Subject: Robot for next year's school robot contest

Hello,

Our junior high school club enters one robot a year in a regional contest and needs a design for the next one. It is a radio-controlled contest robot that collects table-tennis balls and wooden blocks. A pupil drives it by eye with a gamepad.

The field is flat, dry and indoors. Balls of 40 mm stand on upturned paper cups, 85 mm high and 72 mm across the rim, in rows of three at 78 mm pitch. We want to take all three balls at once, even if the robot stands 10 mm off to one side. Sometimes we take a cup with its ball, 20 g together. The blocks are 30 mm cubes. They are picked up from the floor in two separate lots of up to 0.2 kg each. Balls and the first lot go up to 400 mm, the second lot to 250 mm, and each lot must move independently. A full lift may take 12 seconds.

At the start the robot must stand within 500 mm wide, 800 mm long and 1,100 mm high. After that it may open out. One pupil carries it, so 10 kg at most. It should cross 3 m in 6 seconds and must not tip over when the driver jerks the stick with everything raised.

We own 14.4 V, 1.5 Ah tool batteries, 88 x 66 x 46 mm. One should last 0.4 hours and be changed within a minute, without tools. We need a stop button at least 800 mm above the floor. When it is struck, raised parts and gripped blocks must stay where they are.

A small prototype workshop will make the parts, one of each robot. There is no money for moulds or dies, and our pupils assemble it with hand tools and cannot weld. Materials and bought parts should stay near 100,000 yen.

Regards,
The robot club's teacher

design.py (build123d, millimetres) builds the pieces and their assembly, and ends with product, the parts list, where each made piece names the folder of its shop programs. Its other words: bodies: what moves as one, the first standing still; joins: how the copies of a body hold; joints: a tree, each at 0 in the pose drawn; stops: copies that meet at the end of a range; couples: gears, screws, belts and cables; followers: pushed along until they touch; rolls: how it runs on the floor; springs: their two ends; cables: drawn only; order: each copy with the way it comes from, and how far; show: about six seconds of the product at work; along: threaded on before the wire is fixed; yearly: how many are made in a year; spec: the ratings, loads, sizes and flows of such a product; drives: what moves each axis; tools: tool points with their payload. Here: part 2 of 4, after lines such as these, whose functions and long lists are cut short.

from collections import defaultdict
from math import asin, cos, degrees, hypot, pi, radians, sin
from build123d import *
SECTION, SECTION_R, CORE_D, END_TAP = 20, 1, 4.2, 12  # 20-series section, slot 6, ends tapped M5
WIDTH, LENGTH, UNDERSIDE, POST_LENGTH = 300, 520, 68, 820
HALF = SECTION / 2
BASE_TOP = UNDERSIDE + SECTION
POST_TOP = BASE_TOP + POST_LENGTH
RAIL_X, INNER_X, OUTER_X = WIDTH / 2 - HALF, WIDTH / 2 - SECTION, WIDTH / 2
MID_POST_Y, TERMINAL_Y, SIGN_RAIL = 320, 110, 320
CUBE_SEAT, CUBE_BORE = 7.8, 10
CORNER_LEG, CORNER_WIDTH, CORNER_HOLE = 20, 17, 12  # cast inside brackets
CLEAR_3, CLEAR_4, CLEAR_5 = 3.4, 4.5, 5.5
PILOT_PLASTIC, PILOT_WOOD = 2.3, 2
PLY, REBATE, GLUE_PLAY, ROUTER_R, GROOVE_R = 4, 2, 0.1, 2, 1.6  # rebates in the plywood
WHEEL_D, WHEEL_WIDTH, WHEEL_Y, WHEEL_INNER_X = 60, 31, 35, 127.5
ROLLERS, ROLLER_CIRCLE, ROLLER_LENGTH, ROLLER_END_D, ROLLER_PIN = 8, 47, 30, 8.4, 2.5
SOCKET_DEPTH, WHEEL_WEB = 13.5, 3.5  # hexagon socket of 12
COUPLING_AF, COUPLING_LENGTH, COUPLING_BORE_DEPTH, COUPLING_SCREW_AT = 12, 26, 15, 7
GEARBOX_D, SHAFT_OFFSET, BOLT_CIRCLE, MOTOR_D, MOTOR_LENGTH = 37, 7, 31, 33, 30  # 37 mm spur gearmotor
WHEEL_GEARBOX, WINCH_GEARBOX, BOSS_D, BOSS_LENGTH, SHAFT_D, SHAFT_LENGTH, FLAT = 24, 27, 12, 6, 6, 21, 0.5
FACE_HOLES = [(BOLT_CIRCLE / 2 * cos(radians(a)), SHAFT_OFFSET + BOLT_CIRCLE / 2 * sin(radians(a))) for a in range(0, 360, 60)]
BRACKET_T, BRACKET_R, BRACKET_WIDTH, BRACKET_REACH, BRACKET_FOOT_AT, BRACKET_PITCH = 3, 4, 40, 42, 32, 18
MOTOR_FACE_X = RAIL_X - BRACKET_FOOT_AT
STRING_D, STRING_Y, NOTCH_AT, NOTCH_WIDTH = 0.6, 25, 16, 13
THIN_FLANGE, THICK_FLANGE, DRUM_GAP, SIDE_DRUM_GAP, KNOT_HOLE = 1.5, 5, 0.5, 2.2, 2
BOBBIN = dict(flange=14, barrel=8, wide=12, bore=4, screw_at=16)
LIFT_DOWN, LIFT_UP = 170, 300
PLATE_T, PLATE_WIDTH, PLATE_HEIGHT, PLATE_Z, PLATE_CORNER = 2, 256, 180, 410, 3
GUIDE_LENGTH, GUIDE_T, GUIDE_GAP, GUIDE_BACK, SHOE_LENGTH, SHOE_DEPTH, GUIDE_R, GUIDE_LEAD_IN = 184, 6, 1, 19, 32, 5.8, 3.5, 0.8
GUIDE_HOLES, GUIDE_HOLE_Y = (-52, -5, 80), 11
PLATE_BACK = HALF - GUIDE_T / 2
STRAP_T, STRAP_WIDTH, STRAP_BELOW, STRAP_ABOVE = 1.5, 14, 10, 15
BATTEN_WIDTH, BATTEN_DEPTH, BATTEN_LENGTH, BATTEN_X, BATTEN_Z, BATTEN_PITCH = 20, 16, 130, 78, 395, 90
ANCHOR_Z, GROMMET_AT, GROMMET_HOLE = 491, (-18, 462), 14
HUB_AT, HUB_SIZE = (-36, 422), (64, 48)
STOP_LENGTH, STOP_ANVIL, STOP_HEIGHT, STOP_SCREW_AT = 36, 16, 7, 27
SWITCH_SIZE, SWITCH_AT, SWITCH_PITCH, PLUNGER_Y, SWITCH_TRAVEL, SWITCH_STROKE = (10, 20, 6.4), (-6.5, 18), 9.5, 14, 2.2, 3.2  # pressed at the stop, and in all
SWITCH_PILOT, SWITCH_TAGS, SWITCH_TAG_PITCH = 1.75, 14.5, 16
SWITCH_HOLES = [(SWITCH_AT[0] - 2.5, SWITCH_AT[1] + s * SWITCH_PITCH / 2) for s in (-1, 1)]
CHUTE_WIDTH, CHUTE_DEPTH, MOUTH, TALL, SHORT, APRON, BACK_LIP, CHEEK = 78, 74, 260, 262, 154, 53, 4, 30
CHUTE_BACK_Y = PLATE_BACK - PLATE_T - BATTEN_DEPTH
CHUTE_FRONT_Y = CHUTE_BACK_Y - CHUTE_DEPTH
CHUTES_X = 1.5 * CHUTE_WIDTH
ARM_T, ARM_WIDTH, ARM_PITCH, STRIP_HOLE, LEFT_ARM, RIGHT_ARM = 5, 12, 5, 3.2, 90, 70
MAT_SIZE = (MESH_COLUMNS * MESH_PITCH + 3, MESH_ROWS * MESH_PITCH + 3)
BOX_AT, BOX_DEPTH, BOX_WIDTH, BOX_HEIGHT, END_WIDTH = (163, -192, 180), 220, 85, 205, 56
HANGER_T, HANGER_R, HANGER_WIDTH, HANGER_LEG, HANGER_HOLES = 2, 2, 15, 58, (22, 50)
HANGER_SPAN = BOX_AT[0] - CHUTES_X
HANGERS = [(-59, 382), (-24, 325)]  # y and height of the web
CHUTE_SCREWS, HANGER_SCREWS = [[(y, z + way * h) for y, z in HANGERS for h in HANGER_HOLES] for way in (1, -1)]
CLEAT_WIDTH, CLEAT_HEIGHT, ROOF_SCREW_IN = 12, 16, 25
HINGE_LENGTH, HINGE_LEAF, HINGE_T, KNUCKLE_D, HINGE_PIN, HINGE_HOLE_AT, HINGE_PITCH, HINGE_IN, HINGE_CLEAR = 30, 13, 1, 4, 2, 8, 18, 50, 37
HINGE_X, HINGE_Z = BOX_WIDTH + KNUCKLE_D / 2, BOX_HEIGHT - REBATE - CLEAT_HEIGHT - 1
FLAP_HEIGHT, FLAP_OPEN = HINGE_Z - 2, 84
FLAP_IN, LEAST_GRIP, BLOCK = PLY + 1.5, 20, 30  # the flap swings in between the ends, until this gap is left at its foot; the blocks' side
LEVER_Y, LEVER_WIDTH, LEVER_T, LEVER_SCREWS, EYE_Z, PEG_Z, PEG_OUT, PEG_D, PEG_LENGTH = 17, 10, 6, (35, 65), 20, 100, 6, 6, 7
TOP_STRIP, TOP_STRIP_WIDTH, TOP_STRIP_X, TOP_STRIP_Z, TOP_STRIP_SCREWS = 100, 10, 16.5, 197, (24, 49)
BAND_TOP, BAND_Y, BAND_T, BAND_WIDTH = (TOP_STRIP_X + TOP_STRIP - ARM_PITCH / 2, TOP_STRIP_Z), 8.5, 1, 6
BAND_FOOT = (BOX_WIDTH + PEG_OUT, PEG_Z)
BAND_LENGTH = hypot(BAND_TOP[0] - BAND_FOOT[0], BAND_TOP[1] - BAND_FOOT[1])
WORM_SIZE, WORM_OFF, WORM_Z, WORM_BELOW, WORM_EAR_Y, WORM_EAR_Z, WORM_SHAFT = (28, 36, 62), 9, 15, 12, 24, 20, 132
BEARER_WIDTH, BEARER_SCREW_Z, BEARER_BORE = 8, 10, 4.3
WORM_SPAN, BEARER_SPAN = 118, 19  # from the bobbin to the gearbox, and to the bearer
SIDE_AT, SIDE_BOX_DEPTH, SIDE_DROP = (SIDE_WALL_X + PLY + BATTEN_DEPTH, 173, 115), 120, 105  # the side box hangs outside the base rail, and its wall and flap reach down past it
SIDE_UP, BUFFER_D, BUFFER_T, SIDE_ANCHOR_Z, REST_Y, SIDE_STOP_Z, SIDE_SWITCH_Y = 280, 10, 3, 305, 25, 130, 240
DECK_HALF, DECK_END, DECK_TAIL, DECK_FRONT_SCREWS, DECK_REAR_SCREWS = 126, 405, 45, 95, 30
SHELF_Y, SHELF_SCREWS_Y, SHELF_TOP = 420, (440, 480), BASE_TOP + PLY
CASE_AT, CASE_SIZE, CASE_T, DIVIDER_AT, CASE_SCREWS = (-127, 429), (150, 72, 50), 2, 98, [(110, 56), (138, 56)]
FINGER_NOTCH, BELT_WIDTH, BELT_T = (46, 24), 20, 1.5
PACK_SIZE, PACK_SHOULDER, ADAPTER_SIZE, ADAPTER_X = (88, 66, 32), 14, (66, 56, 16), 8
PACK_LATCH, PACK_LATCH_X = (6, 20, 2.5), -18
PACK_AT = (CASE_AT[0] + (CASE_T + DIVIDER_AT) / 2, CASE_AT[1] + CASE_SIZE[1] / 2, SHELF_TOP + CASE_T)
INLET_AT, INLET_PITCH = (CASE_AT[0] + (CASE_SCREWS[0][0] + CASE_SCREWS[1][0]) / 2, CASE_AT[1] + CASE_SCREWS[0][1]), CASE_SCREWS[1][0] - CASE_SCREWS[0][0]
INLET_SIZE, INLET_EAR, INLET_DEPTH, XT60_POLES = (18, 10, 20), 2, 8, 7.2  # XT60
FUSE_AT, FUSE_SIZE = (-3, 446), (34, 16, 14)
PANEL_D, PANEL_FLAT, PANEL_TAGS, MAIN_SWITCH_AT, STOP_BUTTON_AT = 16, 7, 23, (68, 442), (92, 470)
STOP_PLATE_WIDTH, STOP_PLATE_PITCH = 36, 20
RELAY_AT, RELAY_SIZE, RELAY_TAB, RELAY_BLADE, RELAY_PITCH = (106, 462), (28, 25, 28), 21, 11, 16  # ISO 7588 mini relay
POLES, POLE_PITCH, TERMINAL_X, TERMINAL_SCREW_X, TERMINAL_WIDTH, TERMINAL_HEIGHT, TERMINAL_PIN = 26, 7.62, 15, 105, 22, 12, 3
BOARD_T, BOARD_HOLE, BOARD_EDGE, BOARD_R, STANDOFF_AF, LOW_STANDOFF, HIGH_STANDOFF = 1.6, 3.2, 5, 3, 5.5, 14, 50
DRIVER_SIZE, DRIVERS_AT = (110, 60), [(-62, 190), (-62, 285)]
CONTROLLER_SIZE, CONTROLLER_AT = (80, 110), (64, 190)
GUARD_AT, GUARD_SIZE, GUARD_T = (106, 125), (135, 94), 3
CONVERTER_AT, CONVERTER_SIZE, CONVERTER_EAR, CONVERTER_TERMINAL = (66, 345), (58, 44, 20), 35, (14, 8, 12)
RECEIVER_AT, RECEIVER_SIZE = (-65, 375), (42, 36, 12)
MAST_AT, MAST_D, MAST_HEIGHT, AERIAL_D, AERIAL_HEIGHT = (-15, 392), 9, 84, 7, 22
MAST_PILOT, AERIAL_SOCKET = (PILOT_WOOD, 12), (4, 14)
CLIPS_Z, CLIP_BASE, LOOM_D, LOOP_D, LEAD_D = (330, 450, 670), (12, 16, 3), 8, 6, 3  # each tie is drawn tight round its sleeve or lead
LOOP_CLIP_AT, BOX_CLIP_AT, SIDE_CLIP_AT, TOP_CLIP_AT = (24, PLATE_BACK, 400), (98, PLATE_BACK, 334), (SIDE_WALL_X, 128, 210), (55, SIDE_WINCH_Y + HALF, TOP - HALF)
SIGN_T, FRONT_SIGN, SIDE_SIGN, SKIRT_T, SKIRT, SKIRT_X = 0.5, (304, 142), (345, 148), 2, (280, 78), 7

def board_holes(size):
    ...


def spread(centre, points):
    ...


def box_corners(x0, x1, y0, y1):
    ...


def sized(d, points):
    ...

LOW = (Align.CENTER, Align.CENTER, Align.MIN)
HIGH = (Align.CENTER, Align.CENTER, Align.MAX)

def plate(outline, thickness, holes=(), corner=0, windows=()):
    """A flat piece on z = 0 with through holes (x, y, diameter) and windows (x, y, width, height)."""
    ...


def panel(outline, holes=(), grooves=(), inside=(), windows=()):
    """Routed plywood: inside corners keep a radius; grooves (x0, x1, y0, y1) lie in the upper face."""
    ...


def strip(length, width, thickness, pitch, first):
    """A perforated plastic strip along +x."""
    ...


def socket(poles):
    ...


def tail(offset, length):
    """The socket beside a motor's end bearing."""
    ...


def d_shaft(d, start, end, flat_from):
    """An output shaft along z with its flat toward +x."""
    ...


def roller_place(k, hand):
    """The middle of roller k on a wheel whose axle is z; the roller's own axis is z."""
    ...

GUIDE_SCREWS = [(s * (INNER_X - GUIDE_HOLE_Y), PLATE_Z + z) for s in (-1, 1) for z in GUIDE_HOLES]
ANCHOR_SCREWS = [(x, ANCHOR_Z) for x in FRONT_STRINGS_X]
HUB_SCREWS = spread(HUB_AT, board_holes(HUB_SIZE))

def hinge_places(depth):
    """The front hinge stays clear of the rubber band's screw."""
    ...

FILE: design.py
def hinge_screws(depth):
    return [y + s * HINGE_PITCH / 2 for y in hinge_places(depth) for s in (-1, 1)]


def cleat_holes(depth):
    """Pilot holes as (mouth, way, depth): four for the hinges, one from the roof, and one in the front end for the strip."""
    hinges = [((CLEAT_WIDTH, y, HINGE_HOLE_AT - 1), (-1, 0, 0), CLEAT_WIDTH) for y in hinge_screws(depth)]
    return hinges + [((CLEAT_WIDTH / 2, depth - ROOF_SCREW_IN, CLEAT_HEIGHT), (0, 0, -1), CLEAT_HEIGHT), ((CLEAT_WIDTH / 2, 0, TOP_STRIP_Z - HINGE_Z - 1), (0, 1, 0), CLEAT_HEIGHT)]


def cleat(depth):
    with BuildPart() as part:
        Box(CLEAT_WIDTH, depth, CLEAT_HEIGHT, align=Align.MIN)
        for mouth, way, deep in cleat_holes(depth):
            with Locations(Plane(mouth, z_dir=way)):
                Cylinder(PILOT_WOOD / 2, deep, align=LOW, mode=Mode.SUBTRACT)
    return part.part


def make_box_cleat():
    return cleat(BOX_DEPTH)


def make_side_cleat():
    return cleat(SIDE_BOX_DEPTH)


def flap(depth, drop=0):
    holes = [(y, HINGE_Z - HINGE_HOLE_AT) for y in hinge_screws(depth)] + [(LEVER_Y, z) for z in (EYE_Z, *LEVER_SCREWS)]
    return panel(box_corners(FLAP_IN, depth - FLAP_IN, -drop, FLAP_HEIGHT), sized(CLEAR_3, holes))


def make_box_flap():
    return flap(BOX_DEPTH)


def make_side_flap():
    return flap(SIDE_BOX_DEPTH, SIDE_DROP)


def hinge_leaf(way):
    """The pin is the z axis, the leaves lie behind it at -x; the fixed leaf (+y) has the outer knuckles and the pin."""
    third = HINGE_LENGTH / 3
    with BuildPart() as part:
        with Locations((HINGE_T / 2 - KNUCKLE_D / 2, way * HINGE_LEAF / 2)):
            Box(HINGE_T, HINGE_LEAF, HINGE_LENGTH)
        Cylinder(KNUCKLE_D / 2 + 0.3, HINGE_LENGTH, mode=Mode.SUBTRACT)
        for z in (-third, third) if way > 0 else (0,):
            long = third if way > 0 else third - 0.2
            with Locations((0, 0, z)):
                Cylinder(KNUCKLE_D / 2, long)
                with Locations((HINGE_T / 2 - KNUCKLE_D / 2, way * 2)):
                    Box(HINGE_T, 4, long)
        if way > 0:
            Cylinder(HINGE_PIN / 2, HINGE_LENGTH)
        else:
            Cylinder(HINGE_PIN / 2 + 0.04, HINGE_LENGTH, mode=Mode.SUBTRACT)
        with Locations(*[Plane.YZ * Pos(way * HINGE_HOLE_AT, s * HINGE_PITCH / 2) for s in (-1, 1)]):
            Cylinder(CLEAR_3 / 2, 2 * KNUCKLE_D, mode=Mode.SUBTRACT)
    return part.part


def make_fixed_leaf():
    return hinge_leaf(1)


def make_flap_leaf():
    return hinge_leaf(-1)


def make_flap_lever():
    """Lies on the flap (x = 0) along y: the string's eye at its foot, the rubber band's peg at its head."""
    with BuildPart() as part:
        with BuildSketch():
            Polygon((0, EYE_Z - 6), (LEVER_T, EYE_Z - 6), (LEVER_T, PEG_Z - 20), (PEG_OUT + 4, PEG_Z - 4), (PEG_OUT + 4, PEG_Z + 5), (0, PEG_Z + 5), align=None)
        extrude(amount=LEVER_WIDTH / 2, both=True)
        with Locations((PEG_OUT, PEG_Z, LEVER_WIDTH / 2)):
            Cylinder(PEG_D / 2, PEG_LENGTH, align=LOW)
        with Locations((PEG_OUT, PEG_Z, LEVER_WIDTH / 2 + PEG_LENGTH)):
            Cone(PEG_D / 2, PEG_D / 2 + 1.2, 2, align=LOW)
        extrude(part.faces().sort_by(Axis.Z)[-1], amount=1)
        with Locations(*[Plane.YZ * Pos(z, 0) for z in (EYE_Z, *LEVER_SCREWS)]):
            Cylinder(CLEAR_3 / 2, 2 * LEVER_T, mode=Mode.SUBTRACT)
    return part.part


def make_orange_strip():
    return strip(TOP_STRIP, TOP_STRIP_WIDTH, ARM_T, ARM_PITCH, ARM_PITCH / 2)


def make_rubber_band():
    """As stretched, from the lever's peg at the origin along +z to the screw in the strip."""
    with BuildPart() as part:
        with BuildSketch(Plane.XZ):
            for grow, mode in ((BAND_T, Mode.ADD), (0, Mode.SUBTRACT)):
                big, small = PEG_D / 2 + grow, 1.5 + grow
                with BuildSketch(mode=mode):
                    Circle(big)
                    Polygon((big, 0), (small, BAND_LENGTH), (-small, BAND_LENGTH), (-big, 0), align=None)
                    with Locations((0, BAND_LENGTH)):
                        Circle(small)
        extrude(amount=BAND_WIDTH / 2, both=True)
    return part.part


WORM_SOCKET = Pos(WORM_OFF - WORM_SIZE[0] / 2, 10, WORM_SIZE[2] - WORM_BELOW)


def make_worm_gearbox():
    """The output bore is the y axis, the wall lies at +x; the motor's can looks out at the front, and its socket stands on top."""
    wide, deep, high = WORM_SIZE
    with BuildPart() as part:
        with Locations((WORM_OFF, 0, -WORM_BELOW)):
            Box(wide, deep, high, align=(Align.MAX, Align.CENTER, Align.MIN))
        fillet(part.edges().filter_by(Axis.Y).group_by(Axis.X)[0], 5)
        with Locations((WORM_OFF, 0, WORM_EAR_Z)):
            Box(3, 2 * WORM_EAR_Y + 10, 12, align=(Align.MAX, Align.CENTER, Align.CENTER))
        with Locations(Plane.XZ * Pos(WORM_OFF - wide / 2, high - WORM_BELOW - 13, deep / 2)):
            Cylinder(11.2, 14, align=HIGH, mode=Mode.SUBTRACT)
        with Locations(*[Plane.YZ * Pos(s * WORM_EAR_Y, WORM_EAR_Z) for s in (-1, 1)]):
            Cylinder(CLEAR_3 / 2, 2 * WORM_OFF, mode=Mode.SUBTRACT)
        with Locations(Plane.YZ * Pos(0, 0, WORM_OFF - wide)):
            with Locations((-11, 0), (11, 0), (0, 16)):
                Cylinder(2.5, 3)
        with Locations(Plane.XZ):
            Cylinder(BOBBIN["bore"] / 2 + 0.02, deep, mode=Mode.SUBTRACT)
        with Locations(WORM_SOCKET):
            add(socket(2))
    return part.part


def make_flap_motor():
    """The 260-size can that sits in the worm gearbox."""
    wide, deep, high = WORM_SIZE
    with BuildPart() as part:
        with Locations(Plane.XZ * Pos(WORM_OFF - wide / 2, high - WORM_BELOW - 13, deep / 2 - 14)):
            Cylinder(11.2, 21, align=LOW)
            Cylinder(3, 23, align=LOW)
    return part.part


def make_worm_shaft():
    return d_shaft(BOBBIN["bore"], -WORM_SIZE[1] / 2, WORM_SHAFT, WORM_SIZE[1] / 2 + 2)


def make_shaft_bearer():
    """Steadies the long shaft (the z axis) beside the bobbin; the wall lies at +x."""
    with BuildPart() as part:
        with BuildSketch() as face:
            Polygon((-5, -5), (WORM_OFF, -5), (WORM_OFF, BEARER_SCREW_Z + 4), (-2, BEARER_SCREW_Z + 4), (-5, 5), align=None)
            fillet(face.vertices().group_by(Axis.X)[0], 3)
            Circle(BEARER_BORE / 2, mode=Mode.SUBTRACT)
        extrude(amount=BEARER_WIDTH / 2, both=True)
        with Locations(Plane.YZ * Pos(BEARER_SCREW_Z, 0, WORM_OFF)):
            Hole(PILOT_PLASTIC / 2, 10)
    return part.part


# ================================================================ Decks, case and card
DECK_SCREWS = [(s * DECK_FRONT_SCREWS, TERMINAL_Y) for s in (-1, 1)], [(s * DECK_REAR_SCREWS, LENGTH - HALF) for s in (-1, 1)]
DRIVER_HOLES = [spread(at, board_holes(DRIVER_SIZE)) for at in DRIVERS_AT]
CONTROLLER_HOLES = spread(CONTROLLER_AT, board_holes(CONTROLLER_SIZE))
CONVERTER_HOLES = spread(CONVERTER_AT, [(-CONVERTER_EAR, 0), (CONVERTER_EAR, 0)])
MOTOR_LEAD_HOLES = [(s * 22, 432) for s in (-1, 1)]
SHELF_LEAD_HOLE, RELAY_SCREW = (78, 484), (RELAY_AT[0], RELAY_AT[1] + RELAY_TAB)


def belt_slots(centre, width):
    """Where the battery's strap passes, at both ends of the pack."""
    return [(centre[0] + s * (PACK_SIZE[0] + width) / 2, centre[1], width, BELT_WIDTH + 4) for s in (-1, 1)]


def deck_grooves():
    x, y = GUARD_AT
    return [(x - 2 * GLUE_PLAY, x + GUARD_T + 2 * GLUE_PLAY, y - ROUTER_R, y + GUARD_SIZE[0] + ROUTER_R)]


def make_deck():
    w, t, front = DECK_HALF, DECK_TAIL, TERMINAL_Y - HALF
    outline = [(-w, front), (w, front), (w, DECK_END), (t, DECK_END), (t, LENGTH), (-t, LENGTH), (-t, DECK_END), (-w, DECK_END)]
    holes = sized(CLEAR_5, sum(DECK_SCREWS, [])) + sized(CLEAR_3, sum(DRIVER_HOLES, []) + CONTROLLER_HOLES + CONVERTER_HOLES + [MAST_AT]) + sized(8, MOTOR_LEAD_HOLES)
    vents = [(*at, size[0] - 4 * BOARD_EDGE, size[1] - 4 * BOARD_EDGE) for at, size in [*[(at, DRIVER_SIZE) for at in DRIVERS_AT], (CONTROLLER_AT, CONTROLLER_SIZE)]]
    return panel(outline, holes, deck_grooves(), inside=(3, 6), windows=vents)


def make_board_guard():
    """Stands in the deck's groove, and keeps the wiring out of the side lift's way."""
    with BuildPart() as part:
        with BuildSketch() as face:
            Rectangle(*GUARD_SIZE, align=Align.MIN)
            fillet(face.vertices().group_by(Axis.Y)[-1], 5)
        extrude(amount=GUARD_T)
    return part.part


def make_shelf():
    notch = SECTION + 2
    outline = [(-OUTER_X, SHELF_Y), (OUTER_X, SHELF_Y), (OUTER_X, LENGTH - notch), (OUTER_X - notch, LENGTH - notch), (OUTER_X - notch, LENGTH), (-OUTER_X, LENGTH)]
    holes = [(s * RAIL_X, y, CLEAR_5) for s in (-1, 1) for y in SHELF_SCREWS_Y] + sized(CLEAR_3, [*spread(CASE_AT, CASE_SCREWS), RELAY_SCREW])
    return panel(outline, holes + [(*MAIN_SWITCH_AT, PANEL_D + 0.5), (*SHELF_LEAD_HOLE, 8)], inside=(3,), windows=belt_slots(PACK_AT, 5))


def make_case_floor():
    return plate(box_corners(0, CASE_SIZE[0], 0, CASE_SIZE[1]), CASE_T, sized(CLEAR_3, CASE_SCREWS), windows=belt_slots((PACK_AT[0] - CASE_AT[0], CASE_SIZE[1] / 2), 3))


def make_case_side():
    return plate(box_corners(0, CASE_SIZE[0], 0, CASE_SIZE[2] - CASE_T), CASE_T)


def make_case_end():
    return plate(box_corners(0, CASE_SIZE[1] - 2 * CASE_T, 0, CASE_SIZE[2] - CASE_T), CASE_T)


def make_case_divider():
    """Notched for a finger and the adapter's leads."""
    wide, high = CASE_SIZE[1] - 2 * CASE_T, CASE_SIZE[2] - CASE_T
    with BuildPart() as part:
        with BuildSketch():
            Rectangle(wide, high, align=Align.MIN)
            with Locations((wide / 2, high)):
                RectangleRounded(FINGER_NOTCH[0], 2 * FINGER_NOTCH[1], 8, mode=Mode.SUBTRACT)
        extrude(amount=CASE_T)
    return part.part


def make_stop_plate():
    """Under the top right rail; the flat in its hole keeps the stop button from turning as it is twisted free."""
    reach = RAIL_X - STOP_BUTTON_AT[0]
    with BuildPart() as part:
        with BuildSketch():
            with Locations((-STOP_PLATE_WIDTH / 2, 0)):
                RectangleRounded(STOP_PLATE_WIDTH / 2 + reach + HALF, STOP_PLATE_WIDTH, 4, align=(Align.MIN, Align.CENTER))
            Circle(PANEL_D / 2 + 0.25, mode=Mode.SUBTRACT)
            with Locations((0, PANEL_FLAT + 0.2)):
                Rectangle(PANEL_D, BRACKET_T, align=(Align.CENTER, Align.MIN))
            with Locations(*[(reach, s * STOP_PLATE_PITCH / 2) for s in (-1, 1)]):
                Circle(CLEAR_5 / 2, mode=Mode.SUBTRACT)
        extrude(amount=BRACKET_T)
    return part.part


def make_mast():
    with BuildPart() as part:
        Cylinder(MAST_D / 2, MAST_HEIGHT, align=LOW)
        with BuildSketch(Plane.XZ):
            (d, deep), (top_d, top_deep) = MAST_PILOT, AERIAL_SOCKET
            Polygon((0, 0), (d / 2, 0), (d / 2, deep), (0, deep + 0.3 * d), align=None)
            floor = MAST_HEIGHT - top_deep
            Polygon((0, floor - 0.3 * top_d), (top_d / 2, floor), (top_d / 2, MAST_HEIGHT), (0, MAST_HEIGHT), align=None)
        revolve(axis=Axis.Z, mode=Mode.SUBTRACT)
    return part.part


def card(size, thickness):
    return plate(box_corners(0, size[0], -size[1], 0), thickness)


def make_front_sign():
    return card(FRONT_SIGN, SIGN_T)


def make_side_sign():
    return card(SIDE_SIGN, SIGN_T)


def make_skirt():
    return card(SKIRT, SKIRT_T)


# ================================================================ Electrics
def board(size):
    return plate(box_corners(-size[0] / 2, size[0] / 2, -size[1] / 2, size[1] / 2), BOARD_T, sized(BOARD_HOLE, board_holes(size)), BOARD_R)


def make_wheel_board():
    return board(DRIVER_SIZE)


def make_winch_board():
    return board(DRIVER_SIZE)


def make_controller_board():
    return board(CONTROLLER_SIZE)


def make_servo_hub():
    return board(HUB_SIZE)


def make_battery():
    """A slide-on tool pack lying on its back, with its latch at the -x end."""
    with BuildPart() as part:
        Box(*PACK_SIZE, align=LOW)
        fillet(part.edges(), 6)
        with BuildSketch(Plane.XZ):
            end, low, high = PACK_SIZE[0] / 2, PACK_SIZE[2] - 2, PACK_SIZE[2] + PACK_SHOULDER
            Polygon((3 - end, low), (end - 6, low), (end - 6, high), (14 - end, high), (3 - end, low + 5), align=None)
        extrude(amount=ADAPTER_SIZE[1] / 2 - 3, both=True)
        with Locations(*[(ADAPTER_X, s * (ADAPTER_SIZE[1] / 2 - 3), high - 5.5) for s in (-1, 1)]):
            Box(ADAPTER_SIZE[0], 5, 3, mode=Mode.SUBTRACT)
        with Locations((PACK_LATCH_X, 0, high)):
            Box(*PACK_LATCH, align=LOW)
    return part.part


def make_battery_adapter():
    """Slides over the pack's rails; its leads leave at the +x end."""
    long, wide, high = ADAPTER_SIZE
    top = PACK_SIZE[2] + PACK_SHOULDER
    with BuildPart() as part:
        with Locations((ADAPTER_X, 0, top - high / 2)):
            Box(long, wide, high, align=LOW)
        fillet(part.edges().group_by(Axis.Z)[-1], 2)
        with Locations((PACK_SIZE[0] / 2 - 6, 0, top)):
            Box(PACK_SIZE[0], wide - 6, high, align=(Align.MAX, Align.CENTER, Align.MAX), mode=Mode.SUBTRACT)
        with Locations(*[(ADAPTER_X, s * (wide / 2 - 3), top - 5.5) for s in (-1, 1)]):
            Box(long, 4.6, 3)
        with Locations((PACK_LATCH_X, 0, top)):
            Box(*PACK_LATCH, align=LOW, mode=Mode.SUBTRACT)
    return part.part


def make_battery_strap():
    """As drawn tight over the pack and its adapter, and round the shelf below."""
    end, shoulder, under = PACK_SIZE[0] / 2, PACK_SIZE[2] - 4, -CASE_T - PLY
    top, near, far = PACK_SIZE[2] + PACK_SHOULDER + ADAPTER_SIZE[2] / 2, ADAPTER_X - ADAPTER_SIZE[0] / 2, ADAPTER_X + ADAPTER_SIZE[0] / 2
    inside = [(end, under), (end, shoulder), (far, top), (near, top), (3 - end, PACK_SIZE[2] + 3), (-end, shoulder), (-end, under)]
    with BuildPart() as part:
        with BuildSketch(Plane.XZ):
            Polygon(*inside, align=None)
            offset(amount=BELT_T, kind=Kind.INTERSECTION)
            Polygon(*inside, align=None, mode=Mode.SUBTRACT)
        extrude(amount=BELT_WIDTH / 2, both=True)
    return part.part


def xt60_outline(grow=0):
    """Two cut corners let the plug in one way only."""
    w, t = 7 + grow, 3.5 + grow
    return [(-w, -t), (w - 2.5, -t), (w, 2.5 - t), (w, t - 2.5), (w - 2.5, t), (-w, t)]


def make_battery_socket():
    with BuildPart() as part:
        Box(*INLET_SIZE, align=LOW)
        with BuildSketch():
            SlotCenterToCenter(INLET_PITCH, INLET_SIZE[1])
            with GridLocations(INLET_PITCH, 1, 2, 1):
                Circle(CLEAR_3 / 2, mode=Mode.SUBTRACT)
        extrude(amount=INLET_EAR)
        with BuildSketch(Plane.XY.offset(INLET_SIZE[2])):
            Polygon(*xt60_outline(), align=None)
        extrude(amount=-INLET_DEPTH, mode=Mode.SUBTRACT)
    return part.part


def make_battery_plug():
    with BuildPart() as part:
        with BuildSketch():
            Polygon(*xt60_outline(1), align=None)
        extrude(amount=2 * INLET_DEPTH)
        with BuildSketch():
            Polygon(*xt60_outline(0.02), align=None)
        extrude(amount=-INLET_DEPTH)
    return part.part


def make_relay():
    """Lies on z = 0, with its tab to the rear and its four blades to the front."""
    with BuildPart() as part:
        Box(*RELAY_SIZE, align=LOW)
        fillet(part.edges().filter_by(Axis.Y), 1.5)
        with BuildSketch():
            SlotCenterPoint((0, RELAY_TAB / 2), (0, RELAY_TAB), 14)
            with Locations((0, RELAY_TAB)):
                Circle(CLEAR_4 / 2, mode=Mode.SUBTRACT)
        extrude(amount=2)
        with Locations(Plane.XZ * Pos(0, RELAY_SIZE[2] / 2, RELAY_SIZE[1] / 2)):
            with GridLocations(RELAY_PITCH, RELAY_PITCH, 2, 2):
                Box(6.3, 0.8, RELAY_BLADE, align=LOW)
    return part.part


def make_fuse_holder():
    with BuildPart() as part:
        Box(*FUSE_SIZE, align=LOW)
        fillet(part.edges().filter_by(Axis.Z), 3)
        Box(19, 5, FUSE_SIZE[2] + 7, align=LOW)
    return part.part


def panel_switch(cap_d, cap_height):
    """A 16 mm panel switch: its collar sits on z = 0, with the flatted thread and two tags below."""
    with BuildPart() as part:
        Cylinder(PANEL_D / 2 + 2, 3, align=LOW)
        Cylinder(PANEL_D / 2 - 2, cap_height - 1, align=LOW)
        with Locations((0, 0, cap_height)):
            Cylinder(cap_d / 2, 5, align=HIGH)
        fillet(part.edges().group_by(Axis.Z)[-1], 2)
        Cylinder(PANEL_D / 2, 12, align=HIGH)
        Cylinder(PANEL_D / 2 - 1.5, 17, align=HIGH)
        with Locations((0, PANEL_FLAT)):
            Box(PANEL_D, PANEL_D, PANEL_TAGS, align=(Align.CENTER, Align.MIN, Align.MAX), mode=Mode.SUBTRACT)
        with GridLocations(8, 1, 2, 1):
            Box(0.8, 2.8, PANEL_TAGS, align=HIGH)
    return part.part


def make_main_switch():
    return panel_switch(14, 9)


def make_stop_button():
    return panel_switch(29, 21)


def pole_x(k):
    return (k - (POLES - 1) / 2) * POLE_PITCH


def make_terminal_strip():
    """Two rows of screw terminals between barriers, with an ear at each end."""
    long = POLES * POLE_PITCH
    with BuildPart() as part:
        Box(2 * TERMINAL_SCREW_X + 12, TERMINAL_WIDTH, BRACKET_T, align=LOW)
        Box(long + 1.2, TERMINAL_WIDTH, TERMINAL_HEIGHT + 5, align=LOW)
        with Locations((0, 0, TERMINAL_HEIGHT)):
            with GridLocations(POLE_PITCH, 1, POLES, 1):
                Box(POLE_PITCH - 1.2, TERMINAL_WIDTH, 5, align=LOW, mode=Mode.SUBTRACT)
            with GridLocations(POLE_PITCH, TERMINAL_WIDTH / 2, POLES, 2):
                Hole(TERMINAL_PIN / 2, 4)
        with GridLocations(2 * TERMINAL_SCREW_X, 1, 2, 1):
            Hole(CLEAR_5 / 2)
    return part.part


def make_terminal_links():
    """The strip's metal: a link with two screw heads for each pole."""
    with BuildPart() as part:
        with Locations((0, 0, TERMINAL_HEIGHT)):
            with GridLocations(POLE_PITCH, 1, POLES, 1):
                Box(POLE_PITCH - 2, TERMINAL_WIDTH - 4, 1, align=LOW)
            with GridLocations(POLE_PITCH, TERMINAL_WIDTH / 2, POLES, 2):
                Cylinder(2.5, 3.5, align=LOW)
                Cylinder(TERMINAL_PIN / 2 + 0.01, 4, align=HIGH)
    return part.part


def make_servo_converter():
    with BuildPart() as part:
        Box(*CONVERTER_SIZE, align=LOW)
        with Locations((0, 0, CONVERTER_SIZE[2])):
            with GridLocations(7, 1, 7, 1):
                Box(3.5, CONVERTER_SIZE[1], 4, align=HIGH, mode=Mode.SUBTRACT)
        Box(2 * CONVERTER_EAR + 10, 14, 3, align=LOW)
        with GridLocations(2 * CONVERTER_EAR, 1, 2, 1):
            Hole(CLEAR_3 / 2)
        with Locations(*[(CONVERTER_SIZE[0] / 4, s * (CONVERTER_SIZE[1] + CONVERTER_TERMINAL[1]) / 2, CONVERTER_TERMINAL[2]) for s in (-1, 1)]):
            Box(*CONVERTER_TERMINAL, align=HIGH)
            with GridLocations(6, 1, 2, 1):
                Hole(2, 2)
    return part.part


RECEIVER_SOCKET = Plane.YZ.offset(RECEIVER_SIZE[0] / 2) * Pos(0, RECEIVER_SIZE[2] / 2)


def make_gamepad_receiver():
    with BuildPart() as part:
        Box(*RECEIVER_SIZE, align=LOW)
        fillet(part.edges().filter_by(Axis.Z), 3)
        chamfer(part.edges().group_by(Axis.Z)[-1], 1)
        with Locations(RECEIVER_SOCKET):
            add(socket(6))
    return part.part


def make_aerial():
    with BuildPart() as part:
        Cylinder(AERIAL_D / 2, AERIAL_HEIGHT, align=LOW)
        fillet(part.edges().group_by(Axis.Z)[-1], 2)
        Cylinder(AERIAL_SOCKET[0] / 2 - 0.04, AERIAL_SOCKET[1] - 1, align=HIGH)
    return part.part


def clip(d):
    """A self-adhesive mount on z = 0 with its cable tie, drawn tight round that diameter; the cables pass along x."""
    with BuildPart() as part:
        Box(*CLIP_BASE, align=LOW)
        with BuildSketch(Plane.YZ):
            with Locations((0, CLIP_BASE[2] + d / 2)):
                Circle(d / 2 + 1)
                with Locations((d / 2 + 2, 0)):
                    Rectangle(3.5, 2.5)
                Circle(d / 2 - 0.05, mode=Mode.SUBTRACT)
        extrude(amount=1.8, both=True)
    return part.part


def make_cable_clip():
    return clip(LOOM_D)


def make_loop_clip():
    return clip(LOOP_D)


def make_lead_clip():
    return clip(LEAD_D)


def make_grommet():
    with BuildPart() as part:
        with Locations((0, 0, -1.5), (0, 0, PLATE_T)):
            Cylinder(GROMMET_HOLE / 2 + 1.5, 1.5, align=LOW)
        Cylinder(GROMMET_HOLE / 2, PLATE_T, align=LOW)
        Hole(GROMMET_HOLE / 2 - 2)
    return part.part


# ================================================================ Fasteners
def hexagon(af, height, bore):
    with BuildPart() as part:
        with BuildSketch():
            RegularPolygon(af / 2, 6, major_radius=False)
            Circle(bore / 2, mode=Mode.SUBTRACT)
        extrude(amount=height)
    return part.part


def make_low_standoff():
    return hexagon(STANDOFF_AF, LOW_STANDOFF, 3)


def make_high_standoff():
    return hexagon(STANDOFF_AF, HIGH_STANDOFF, 3)


def make_panel_nut():
    return hexagon(19, 3, PANEL_D)


def make_lock_nut(d):
    af, metal, height = {3: (5.5, 2.4, 4), 4: (7, 3.2, 5)}[d]  # ISO 10511
    with BuildPart() as part:
        add(hexagon(af, metal, d))
        Cylinder(0.47 * af, height, align=LOW)
        Hole(d / 2)
    return part.part


def make_washer(d):
    bore, outside, thick = {3: (3.2, 7, 0.5), 4: (4.3, 9, 0.8), 5: (5.3, 10, 1)}[d]  # ISO 7089
    with BuildPart() as part:
        Cylinder(outside / 2, thick, align=LOW)
        Hole(bore / 2)
    return part.part


def make_button_screw(d, length):
    head, high, key = {3: (5.7, 1.65, 2), 4: (7.6, 2.2, 2.5), 5: (9.5, 2.75, 3)}[d]  # ISO 7380
    with BuildPart() as part:
        with BuildSketch(Plane.XZ):
            with BuildLine():
                Polyline((0.22 * head, high), (0, high), (0, -length), (0.38 * d, -length), (d / 2, 0.12 * d - length), (d / 2, 0), (head / 2, 0), (head / 2, 0.15 * high))
                RadiusArc((head / 2, 0.15 * high), (0.22 * head, high), -0.6 * head)
            make_face()
        revolve(axis=Axis.Z)
        with BuildSketch(Plane.XY.offset(high)):
            RegularPolygon(key / 2, 6, major_radius=False)
        extrude(amount=-0.6 * high, mode=Mode.SUBTRACT)
    return part.part

def make_tapping_screw(d, length):
    head, high = 1.9 * d, 0.83 * d
    with BuildPart() as part:
        with BuildSketch(Plane.XZ):
            Polygon((0, -length), (0.1 * d, -length), (d / 2, 0.8 * d - length), (d / 2, 0), (head / 2, 0), (head / 2, 0.55 * high), (0.33 * head, high), (0, high), align=None)
        revolve(axis=Axis.Z)
        with BuildSketch(Plane.XY.offset(high)):
            Rectangle(head / 2, d / 5)
            Rectangle(d / 5, head / 2)
        extrude(amount=-high / 2, mode=Mode.SUBTRACT)
    return part.part


def make_set_screw(length):
    with BuildPart() as part:  # ISO 4026 M3
        Cylinder(3 / 2, length, align=HIGH)
        chamfer(part.edges().group_by(Axis.Z)[0], 0.35)
        with BuildSketch():
            RegularPolygon(1.5 / 2, 6, major_radius=False)
        extrude(amount=-1.5, mode=Mode.SUBTRACT)
    return part.part


# ================================================================ Where each copy goes, in the order of assembly
X, Y, Z = Vector(1, 0, 0), Vector(0, 1, 0), Vector(0, 0, 1)
places, bodies, joins = defaultdict(list), {"base": []}, []
joints, couples, drives, springs = [], [], [], []


def at(point, z=Z, x=None):
    """A place whose own z, and x if it matters, point the given ways."""
    return Plane(Vector(point), x_dir=x or (Y if abs(z.X) > 0.9 else X), z_dir=z).location


def way_of(place):
    return place.z_axis.direction


def xyz(vector):
    return [round(v, 3) for v in Vector(vector)]


class Group:
    """What is put together in one go, on the bench or on the robot. Its copies belong to one body unless they name another."""

    def __init__(self, name, body="base"):
        self.name, self.body, self.steps = name, body, []

    def copy(self, piece, place, body=None):
        places[piece].append(place)
        name = f"{piece}-{len(places[piece])}"
        bodies.setdefault(body or self.body, []).append(name)
        return name

    def step(self, names, way, travel=40, **how):
        self.steps.append({"put": names, **(how or ({"from": xyz(way), "travel": travel} if self.steps else {}))})

    def put(self, piece, *spots, way=None, travel=40, body=None, glue=(), **how):
        """Copies of one piece; they come along their own z unless a way is given. Returns the first one's name."""
        names = [self.copy(piece, spot, body) for spot in spots]
        self.step(names, way or way_of(spots[0]), travel, **how)
        joins.extend([name, other, "glue"] for name in names for other in glue)
        return names[0]

    def unit(self, parts, way, travel=40):
        """A bought unit: its parts (piece, place, body) go in together."""
        names = [self.copy(*part) for part in parts]
        self.step(names, way, travel)
        return names

    def take(self, group, way, travel=40):
        self.steps.append({"group": group.name, "steps": group.steps})
        self.steps.append({"put": ["@" + group.name], **({"from": xyz(way), "travel": travel} if len(self.steps) > 1 else {})})

    def bolts(self, length, heads, way, grip, body=None, nut_body=None):
        """M3 screws from that way through the grip, with lock nuts behind."""
        self.put(f"Screw M3x{length}", *[at(p, way) for p in heads], travel=length + 2, body=body)
        self.put("Lock nut M3", *[at(Vector(p) - way * grip, -way) for p in heads], travel=length - grip + 2, body=body)

    def plug(self, piece, place, socket):
        """A plug pushed home in the socket of that copy."""
        joins.append([self.put(piece, place, travel=12), socket, "press"])
        return place

    def slot_screws(self, seats, way, washer=False, grip=BRACKET_T):
        """M5 screws that reach 5 mm into the slot, through their nuts; seats are (rail, point on its face). Plywood gets a washer."""
        grip = PLY + 1 if washer else grip
        for rail, point in seats:
            rail.nut(point, way)
        if washer:
            self.put("Washer M5", *[at(Vector(p) + way * PLY, way) for _, p in seats], travel=10)
        self.put(f"Screw M5x{grip + 5}", *[at(Vector(p) + way * grip, way) for _, p in seats], travel=30)


class Rail(Group):
    """A length of section. Its slot nuts slide in from the far end before it is bolted on."""

    def __init__(self, name, piece, start, along, length):
        super().__init__(name)
        self.start, self.along, self.length = Vector(start), along, length
        self.copy_name = self.put(piece, at(start, along))

    def nut(self, point, face, group=None):
        left = self.length - (Vector(point) - self.start).dot(self.along)
        inward = self.along if left > self.length / 2 else -self.along
        (group or self).put("Slot nut", at(point, face, inward), way=self.along, travel=round(left + 10))
        self.steps[1:] = sorted(self.steps[1:], key=lambda step: -step["travel"])


robot = Group("robot")


def cube(centre, signs, way):
    sx, sy, sz = signs
    robot.put("Corner cube", at(centre, Z * sz, X * sx if sx * sy * sz > 0 else Y * sy), way=way)


def cube_screws(centres, toward):
    robot.put("Screw M5x12", *[at(Vector(c) + toward * CUBE_SEAT, -toward) for c in centres], travel=32)


def corner_bracket(corner, first, second):
    """Joins two rails; each is given with the way its face looks."""
    (rail_a, a), (rail_b, b) = first, second
    robot.put("Corner bracket", at(corner, a, b), way=(a + b).normalized(), travel=30)
    robot.slot_screws([(rail_a, Vector(corner) + b * CORNER_HOLE)], a)
    robot.slot_screws([(rail_b, Vector(corner) + a * CORNER_HOLE)], b)


def hinge(name, on, place, axis=None, **more):
    joints.append({"name": name, "type": "hinge", "on": on, "moves": name, "at": xyz(place.position), "axis": xyz(axis or way_of(place)), **more})


def set_screw(group, length, place, height, bore, body):
    """Its tip bears on the flat of the shaft."""
    group.put(f"Set screw M3x{length}", place * at((bore / 2 - FLAT + length, 0, height), X), travel=16, body=body)


# ---- Base frame
LOW_Z, HIGH_Z, REAR_Y = UNDERSIDE + HALF, POST_TOP + HALF, LENGTH - HALF
LONG, CROSS = LENGTH - 2 * SECTION, WIDTH - 2 * SECTION
side_rails = {s: Rail(f"{name} base rail", "Long rail", (s * RAIL_X, SECTION, LOW_Z), Y, LONG) for s, name in ((-1, "left"), (1, "right"))}
front_rail, terminal_rail, rear_rail = [Rail(f"{name} rail", "Cross rail", (-INNER_X, y, LOW_Z), X, CROSS) for name, y in (("front", HALF), ("terminal", TERMINAL_Y), ("rear", REAR_Y))]
low_cubes = {s: [(s * RAIL_X, y, LOW_Z) for y in (HALF, REAR_Y)] for s in (-1, 1)}

robot.take(side_rails[-1], Z)
for centre, way in zip(low_cubes[-1], (1, -1)):
    cube(centre, (1, way, way), -Y * way)  # the rear one carries no post, and turns its lugs down
    cube_screws([centre], Y * way)
for cross in (front_rail, terminal_rail, rear_rail):
    robot.take(cross, X)
cube_screws(low_cubes[-1], X)
corner_bracket((-INNER_X, TERMINAL_Y + HALF, LOW_Z), (side_rails[-1], X), (terminal_rail, Y))
for centre, way in zip(low_cubes[1], (1, -1)):
    cube(centre, (-1, way, 1), X)
cube_screws(low_cubes[1], -X)
robot.take(side_rails[1], X)
for centre, way in zip(low_cubes[1], (1, -1)):
    cube_screws([centre], Y * way)
corner_bracket((INNER_X, TERMINAL_Y + HALF, LOW_Z), (side_rails[1], -X), (terminal_rail, Y))

# ---- Deck with its boards
DRIVER_Z, CONTROLLER_Z = UNDERSIDE + LOW_STANDOFF, UNDERSIDE + HIGH_STANDOFF
deck = Group("deck")
deck_name = deck.put("Deck", Pos(0, 0, UNDERSIDE - PLY))
for standoff, piece, centre, holes, level in (("Low standoff", "Wheel board", DRIVERS_AT[0], DRIVER_HOLES[0], DRIVER_Z),
                                              ("Low standoff", "Winch board", DRIVERS_AT[1], DRIVER_HOLES[1], DRIVER_Z),
                                              ("High standoff", "Controller board", CONTROLLER_AT, CONTROLLER_HOLES, CONTROLLER_Z)):
    deck.put(standoff, *[Pos(x, y, UNDERSIDE) for x, y in holes])
    deck.put("Screw M3x10", *[at((x, y, UNDERSIDE - PLY), -Z) for x, y in holes])
    deck.put(piece, Pos(*centre, level))
    deck.put("Screw M3x8", *[Pos(x, y, level + BOARD_T) for x, y in holes])
deck.put("Servo converter", Pos(*CONVERTER_AT, UNDERSIDE))
deck.bolts(12, [(x, y, UNDERSIDE + 3) for x, y in CONVERTER_HOLES], Z, 3 + PLY)
receiver_place = Pos(*RECEIVER_AT, UNDERSIDE)
plugs = {"receiver": deck.plug("Receiver plug", receiver_place * RECEIVER_SOCKET, deck.put("Gamepad receiver", receiver_place, glue=[deck_name]))}
mast = deck.put("Mast", Pos(*MAST_AT, UNDERSIDE))
deck.put("Tapping screw 2.9x13", at((*MAST_AT, UNDERSIDE - PLY), -Z))
deck.put("Aerial", Pos(*MAST_AT, UNDERSIDE + MAST_HEIGHT), glue=[mast])
deck.put("Board guard", at((*GUARD_AT, UNDERSIDE - REBATE), X), way=Z, glue=[deck_name])
robot.take(deck, -Z, 130)
robot.slot_screws([(rail, (x, y, UNDERSIDE)) for rail, pair in zip((terminal_rail, rear_rail), DECK_SCREWS) for x, y in pair], -Z, washer=True)
terminal_place = Pos(TERMINAL_X, TERMINAL_Y, BASE_TOP)
joins.append([*robot.unit([("Terminal strip", terminal_place), ("Terminal links", terminal_place)], Z), "press"])
robot.slot_screws([(terminal_rail, (TERMINAL_X + s * TERMINAL_SCREW_X, TERMINAL_Y, BASE_TOP)) for s in (-1, 1)], Z)

# ---- Shelf with the battery case, the main switch and the relay
shelf = Group("shelf")
shelf_name = shelf.put("Shelf", Pos(0, 0, BASE_TOP))
shelf.put("Main switch", Pos(*MAIN_SWITCH_AT, SHELF_TOP))
shelf.put("Panel nut", at((*MAIN_SWITCH_AT, BASE_TOP), -Z))
shelf.put("Relay", Pos(*RELAY_AT, SHELF_TOP))
shelf.put("Washer M3", Pos(*RELAY_SCREW, SHELF_TOP + 2))
shelf.bolts(12, [(*RELAY_SCREW, SHELF_TOP + 2.5)], Z, 2.5 + PLY)
case_floor = shelf.put("Case floor", Pos(*CASE_AT, SHELF_TOP))
CASE_Z = SHELF_TOP + CASE_T
inlet = shelf.put("Battery socket", Pos(*INLET_AT, CASE_Z))
shelf.bolts(14, [(x, y, CASE_Z + INLET_EAR) for x, y in spread(CASE_AT, CASE_SCREWS)], Z, INLET_EAR + CASE_T + PLY)
case_sides = [shelf.put("Case side", at((CASE_AT[0], CASE_AT[1] + y, CASE_Z), -Y), way=Z, travel=60, glue=[case_floor]) for y in (CASE_T, CASE_SIZE[1])]
for piece, spots in (("Case end", (0, CASE_SIZE[0] - CASE_T)), ("Case divider", (DIVIDER_AT,))):
    shelf.put(piece, *[at((CASE_AT[0] + x, CASE_AT[1] + CASE_T, CASE_Z), X) for x in spots], way=Z, travel=60, glue=[case_floor, *case_sides])
shelf.put("Fuse holder", Pos(*FUSE_AT, CASE_Z), travel=60, glue=[case_floor])
robot.take(shelf, Z)
robot.slot_screws([(side_rails[s], (s * RAIL_X, y, BASE_TOP)) for s in (-1, 1) for y in SHELF_SCREWS_Y], Z, washer=True)

# ---- Posts
POSTS = {"left": (-RAIL_X, HALF), "right": (RAIL_X, HALF), "middle": (RAIL_X, MID_POST_Y), "rear": (RAIL_X, REAR_Y)}
posts = {name: Rail(f"{name} post", "Post", (*spot, BASE_TOP), Z, POST_LENGTH) for name, spot in POSTS.items()}
robot.take(posts["middle"], Z)
corner_bracket((RAIL_X, MID_POST_Y + HALF, BASE_TOP), (side_rails[1], Z), (posts["middle"], Y))
for name in ("left", "right", "rear"):
    robot.take(posts[name], Z)
cube_screws([(*POSTS[name], LOW_Z) for name in ("left", "right", "rear")], Z)
robot.put("Buffer", at((RAIL_X, SECTION + GUIDE_HOLE_Y, BASE_TOP), -Z), way=Z, glue=[side_rails[1].copy_name])

# ---- Wheel drives: the upper rollers form an X seen from above
wheels = []
for s, y, name, hand in ((-1, WHEEL_Y, "front left wheel", -1), (1, WHEEL_Y, "front right wheel", 1), (-1, LENGTH - WHEEL_Y, "rear left wheel", 1), (1, LENGTH - WHEEL_Y, "rear right wheel", -1)):
    out, axle = X * s, (0, y, WHEEL_D / 2)
    face = at(out * MOTOR_FACE_X + axle, out, Y * s)
    turning = lambda x: at(out * x + axle, out, -Z)
    drive = Group(f"{name} drive")
    drive.put("Motor bracket", face)
    motor = drive.unit([("Wheel motor", face), ("Wheel motor shaft", turning(MOTOR_FACE_X), name)], -out)
    drive.put("Screw M3x8", *[face * Pos(*hole, BRACKET_T) for hole in FACE_HOLES[:4]], travel=10)
    plugs[name] = drive.plug("Motor plug", face * tail(SHAFT_OFFSET, WHEEL_GEARBOX + MOTOR_LENGTH), motor[0])
    robot.take(drive, -Z, 60)
    robot.slot_screws([(side_rails[s], (s * RAIL_X, y + k * BRACKET_PITCH / 2, UNDERSIDE)) for k in (-1, 1)], -Z)
    coupling_place = turning(WHEEL_INNER_X + SOCKET_DEPTH - COUPLING_LENGTH)
    robot.put("Wheel coupling", coupling_place, body=name)
    set_screw(robot, 4, coupling_place, COUPLING_SCREW_AT, SHAFT_D, name)
    hub = turning(WHEEL_INNER_X)
    rollers = [("Mecanum roller", hub * roller_place(k, hand), f"{name} roller {k + 1}") for k in range(ROLLERS)]
    parts = robot.unit([("Mecanum hub left" if hand < 0 else "Mecanum hub right", hub, name), *rollers], out)
    robot.put("Screw M4x10", turning(WHEEL_INNER_X + SOCKET_DEPTH + WHEEL_WEB), body=name)
    hinge(name, "base", hub, X)
    for _, place, roller in rollers:
        hinge(roller, name, place)
    drives.append({"joint": name, "by": motor, "rated": 0.17, "peak": 0.17, "speed": 1380, "brake": False})  # at the wheel board's current limit
    wheels.append([name, *parts[1:]])


# ---- Stops of the lifts, each with its limit switch
switch_tags = {}


def limit_switch(group, name, place, side, pressed=0):
    """Its plunger points along the place's x; it is screwed on from that side of the place's z. Returns the plunger's name."""
    _, plunger = group.unit([("Limit switch", place), ("Switch plunger", place * Pos(-pressed, 0, 0), f"{name} switch")], way_of(place) * side)
    group.put("Tapping screw 2.2x13", *[place * at((*hole, side * SWITCH_SIZE[2] / 2), Z * side) for hole in SWITCH_HOLES])
    joints.append({"name": f"{name} switch", "type": "slide", "on": "base", "moves": f"{name} switch", "at": xyz((place * Pos(0, PLUNGER_Y, 0)).position),
                   "axis": xyz(-place.x_axis.direction), "range": [-pressed, SWITCH_STROKE - pressed]})
    switch_tags[name] = [(place * Pos(-SWITCH_TAGS, SWITCH_AT[1] + s * SWITCH_TAG_PITCH / 2, 0)).position for s in (-1, 1)]
    return plunger


def lift_stop(name, post, face, level, toward, pressed=0):
    place = at(Vector(*POSTS[post], level) + face * HALF, toward.cross(face), toward)
    stop = Group(f"{name} stop")
    block = stop.put("Stop block", place)
    plunger = limit_switch(stop, name, place, -1, pressed)
    seat = (place * Pos(-STOP_SCREW_AT, 0, 0)).position
    posts[post].nut(seat, face, robot)
    robot.take(stop, face)
    robot.put("Screw M5x8", at(seat + face * BRACKET_T, face))
    return block, plunger


lower_stop, lower_plunger = lift_stop("lower", "left", X, PLATE_Z - GUIDE_LENGTH / 2 - LIFT_DOWN, Z)
side_stop, side_lower_plunger = lift_stop("side lower", "middle", -Y, SIDE_STOP_Z, Z, SWITCH_TRAVEL)


# ---- A block gripper: roof, ends and flap on a wall, closed by a string and opened by a rubber band
WINDER_RATIO = round(2 * (HINGE_Z - EYE_Z) / (BOBBIN["barrel"] + STRING_D))  # degrees of the bobbin for one of the flap
DROPS = {"box": 0, "side": SIDE_DROP}


def flap_angle(name, gap):
    """How far the flap swings in to leave that gap at its foot."""
    return round(degrees(asin((BOX_WIDTH - 2 * PLY - gap) / (HINGE_Z + DROPS[name]))))


def winder(group, name, corner, way):
    """On the -x face of a wall; the gearbox lies that way along y from the bobbin."""
    here = lambda x, y, z: Vector(corner) + (x, LEVER_Y + way * y, WORM_Z + z)
    body, shaft_way, worm = f"{name} winder", -Y * way, Pos(here(-WORM_OFF, WORM_SPAN, 0))
    case, _, shaft = group.unit([("Worm gearbox", worm), ("Flap motor", worm), ("Worm shaft", at(worm.position, shaft_way, -Z), body)], -X)
    group.bolts(12, [here(PLY, WORM_SPAN + s * WORM_EAR_Y, WORM_EAR_Z) for s in (-1, 1)], X, PLY + 3)
    plugs[body] = group.plug("Motor plug", worm * WORM_SOCKET, case)
    bobbin_place = at(here(-WORM_OFF, THIN_FLANGE + BOBBIN["wide"] / 2, 0), shaft_way, -Z)
    group.put("Shaft bearer", at(here(-WORM_OFF, BEARER_SPAN, 0), -Y), way=shaft_way, travel=60)
    group.put("Bobbin", bobbin_place, body=body, travel=60)
    set_screw(group, 5, bobbin_place, BOBBIN["screw_at"], BOBBIN["bore"], body)
    group.put("Tapping screw 2.9x13", at(here(PLY, BEARER_SPAN, BEARER_SCREW_Z), X))
    hinge(body, group.body, bobbin_place, Y, range=[-flap_angle(name, LEAST_GRIP) * WINDER_RATIO, FLAP_OPEN * WINDER_RATIO])
    drives.append({"joint": body, "by": [case, shaft], "rated": 0.1, "peak": 0.2, "speed": 276, "brake": True})


def gripper(group, wall, name, kind, corner, depth):
    here = lambda x, y, z: Vector(corner) + (x, y, z)
    flap_body = f"{name} flap"
    front = Group(f"{name} front", group.body)
    ends = [front.put(f"{kind} end", at(here(PLY - REBATE, PLY, 0), -Y))]
    front.put("Orange strip", at(here(TOP_STRIP_X, 0, TOP_STRIP_Z), -Y))
    front.bolts(14, [here(x, -ARM_T, TOP_STRIP_Z) for x in TOP_STRIP_SCREWS], -Y, ARM_T + PLY)
    front.bolts(25, [here(BAND_TOP[0], -ARM_T, BAND_TOP[1])], -Y, ARM_T)
    front.put("Lock nut M3", at(here(BAND_TOP[0], BAND_Y + BAND_WIDTH, BAND_TOP[1]), Y), travel=8)  # keeps the band on the screw
    group.take(front, X)
    ends.append(group.put(f"{kind} end", at(here(PLY - REBATE, depth, 0), -Y), way=X))
    joins.extend([end, wall, "glue"] for end in ends)
    top = group.put(f"{kind} roof", at(here(0, 0, BOX_HEIGHT), -Z, Y), way=Z, glue=[wall, *ends])
    group.put(f"{kind} cleat", Pos(here(BOX_WIDTH - CLEAT_WIDTH, 0, HINGE_Z + 1)), way=-Z, travel=BOX_HEIGHT, glue=[top])
    group.put("Tapping screw 2.9x9.5", at(here(BOX_WIDTH - CLEAT_WIDTH / 2, depth - ROOF_SCREW_IN, BOX_HEIGHT)))
    group.put("Tapping screw 2.9x16", at(here(BOX_WIDTH - CLEAT_WIDTH / 2, -ARM_T, TOP_STRIP_Z), -Y))

    door = Group(f"{name} door", flap_body)
    flap_name = door.put(f"{kind} flap", at(here(BOX_WIDTH - PLY, 0, 0), X))
    for y in hinge_places(depth):
        pin = at(here(HINGE_X, y, HINGE_Z), -Y)
        door.unit([("Fixed leaf", pin, group.body), ("Flap leaf", pin)], X)
    door.bolts(10, [here(BOX_WIDTH + HINGE_T, y, HINGE_Z - HINGE_HOLE_AT) for y in hinge_screws(depth)], X, HINGE_T + PLY)
    door.put("Flap lever", at(here(BOX_WIDTH, LEVER_Y, 0), -Y), way=X)
    door.bolts(16, [here(BOX_WIDTH + LEVER_T, LEVER_Y, z) for z in LEVER_SCREWS], X, LEVER_T + PLY)
    group.take(door, X, 60)
    group.put("Tapping screw 2.9x9.5", *[at(here(BOX_WIDTH + HINGE_T, y, HINGE_Z + HINGE_HOLE_AT), X) for y in hinge_screws(depth)])
    foot, head = [here(x, BAND_Y, z) for x, z in (BAND_FOOT, BAND_TOP)]
    band = group.put("Rubber band", at(foot, head - foot, Y.cross(head - foot)), in_place="opened")  # stretched, and hooked over peg and screw

    hinge(flap_body, group.body, pin, range=[-flap_angle(name, LEAST_GRIP), FLAP_OPEN])
    couples.append({"follows": flap_body, "drive": f"{name} winder", "ratio": 1 / WINDER_RATIO, "cable": True})  # the true ratio rises as the flap opens
    springs.append({"copy": band, "from": [flap_body, xyz(foot)], "to": [group.body, xyz(head)]})
    return flap_name


# ---- Front carriage
carriage = Group("front carriage", "carriage")
PLATE_FRONT = PLATE_BACK - PLATE_T
carriage_plate = carriage.put("Carriage plate", at((0, PLATE_BACK, PLATE_Z), -Y))
front_guides = [carriage.put("Guide bar", at((s * INNER_X, HALF, PLATE_Z), -Y * s, Z), way=Y) for s in (-1, 1)]
carriage.put("Guide strap", *[at((x, PLATE_FRONT, z), -Y) for x, z in GUIDE_SCREWS[::3]])
carriage.bolts(16, [(x, PLATE_FRONT - STRAP_T, z) for x, z in GUIDE_SCREWS if z < PLATE_Z], -Y, STRAP_T + PLATE_T + GUIDE_T)
carriage.bolts(14, [(x, PLATE_FRONT, z) for x, z in GUIDE_SCREWS if z > PLATE_Z], -Y, PLATE_T + GUIDE_T)
carriage.put("String anchor", *[at((x, PLATE_BACK, z), Y, Z) for x, z in ANCHOR_SCREWS])
carriage.put("Screw M3x8", *[at((x, PLATE_FRONT, z), -Y) for x, z in ANCHOR_SCREWS])
joins.append([carriage.put("Grommet", at((GROMMET_AT[0], PLATE_FRONT, GROMMET_AT[1]), Y)), carriage_plate, "snap"])
hub_place = at((HUB_AT[0], PLATE_BACK + LOW_STANDOFF, HUB_AT[1]), Y, -X)
carriage.put("Low standoff", *[at((x, PLATE_BACK, z), Y) for x, z in HUB_SCREWS])
carriage.put("Screw M3x8", *[at((x, PLATE_FRONT, z), -Y) for x, z in HUB_SCREWS])
carriage.put("Servo hub", hub_place)
carriage.put("Screw M3x8", *[hub_place * Pos(*hole, BOARD_T) for hole in board_holes(HUB_SIZE)])
carriage.put("Loop clip", at(LOOP_CLIP_AT, Y, Z), glue=[carriage_plate])
carriage.put("Lead clip", at(BOX_CLIP_AT, Y, Z), glue=[carriage_plate])

# ---- Chutes and box: one unit, which comes off the carriage by four plugs and four screws from behind
chutes = Group("chutes", "carriage")
chute_back = chutes.put("Chute back", at((0, CHUTE_BACK_Y, MOUTH), -Y))
chutes.put("Batten", *[at((s * BATTEN_X, PLATE_FRONT, BATTEN_Z), -Y, Z) for s in (-1, 1)], way=Y, glue=[chute_back])
chutes.put("Grip mat", at((0, CHUTE_BACK_Y - PLY, MOUTH - APRON + 1 + MAT_SIZE[1] / 2), -Y), glue=[chute_back])


def chute_side(piece, x):
    return chutes.put(piece, at((x, CHUTE_FRONT_Y + PLY - REBATE, MOUTH), X), way=-Y, glue=[chute_back])


hanger_side = chute_side("Hanger side", CHUTES_X - PLY)
chutes.put("Box hanger", *[Pos(CHUTES_X + HANGER_SPAN / 2, y, z) for y, z in HANGERS], way=X)
chutes.bolts(12, [(CHUTES_X - PLY, y, z) for y, z in CHUTE_SCREWS], -X, PLY + HANGER_T)
box_wall = chutes.put("Box wall", at(BOX_AT, X))
winder(chutes, "box", BOX_AT, 1)
chutes.bolts(12, [(BOX_AT[0] + PLY, y, z) for y, z in HANGER_SCREWS], X, PLY + HANGER_T)
box_flap = gripper(chutes, box_wall, "box", "Box", BOX_AT, BOX_DEPTH)
chute_sides = {"right": [chute_side("Tall side", CHUTE_WIDTH / 2), hanger_side],
               "middle": [chute_side("Short side", x) for x in (CHUTE_WIDTH / 2 - PLY, -CHUTE_WIDTH / 2)],
               "left": [chute_side("Tall side", -CHUTE_WIDTH / 2 - PLY), chute_side("Cheek side", -CHUTES_X)]}

# ---- Chute fronts, each with its servo and gate
# A gate pinches one ball between its pad and the mat, with 4 N at the servo's rated torque. Cups that stand against the skirt have their balls
#   1 mm before the mat, and pass under the apron. Further down, a gate that is left ajar takes a cup, with its ball up in the chute.
pads = {}
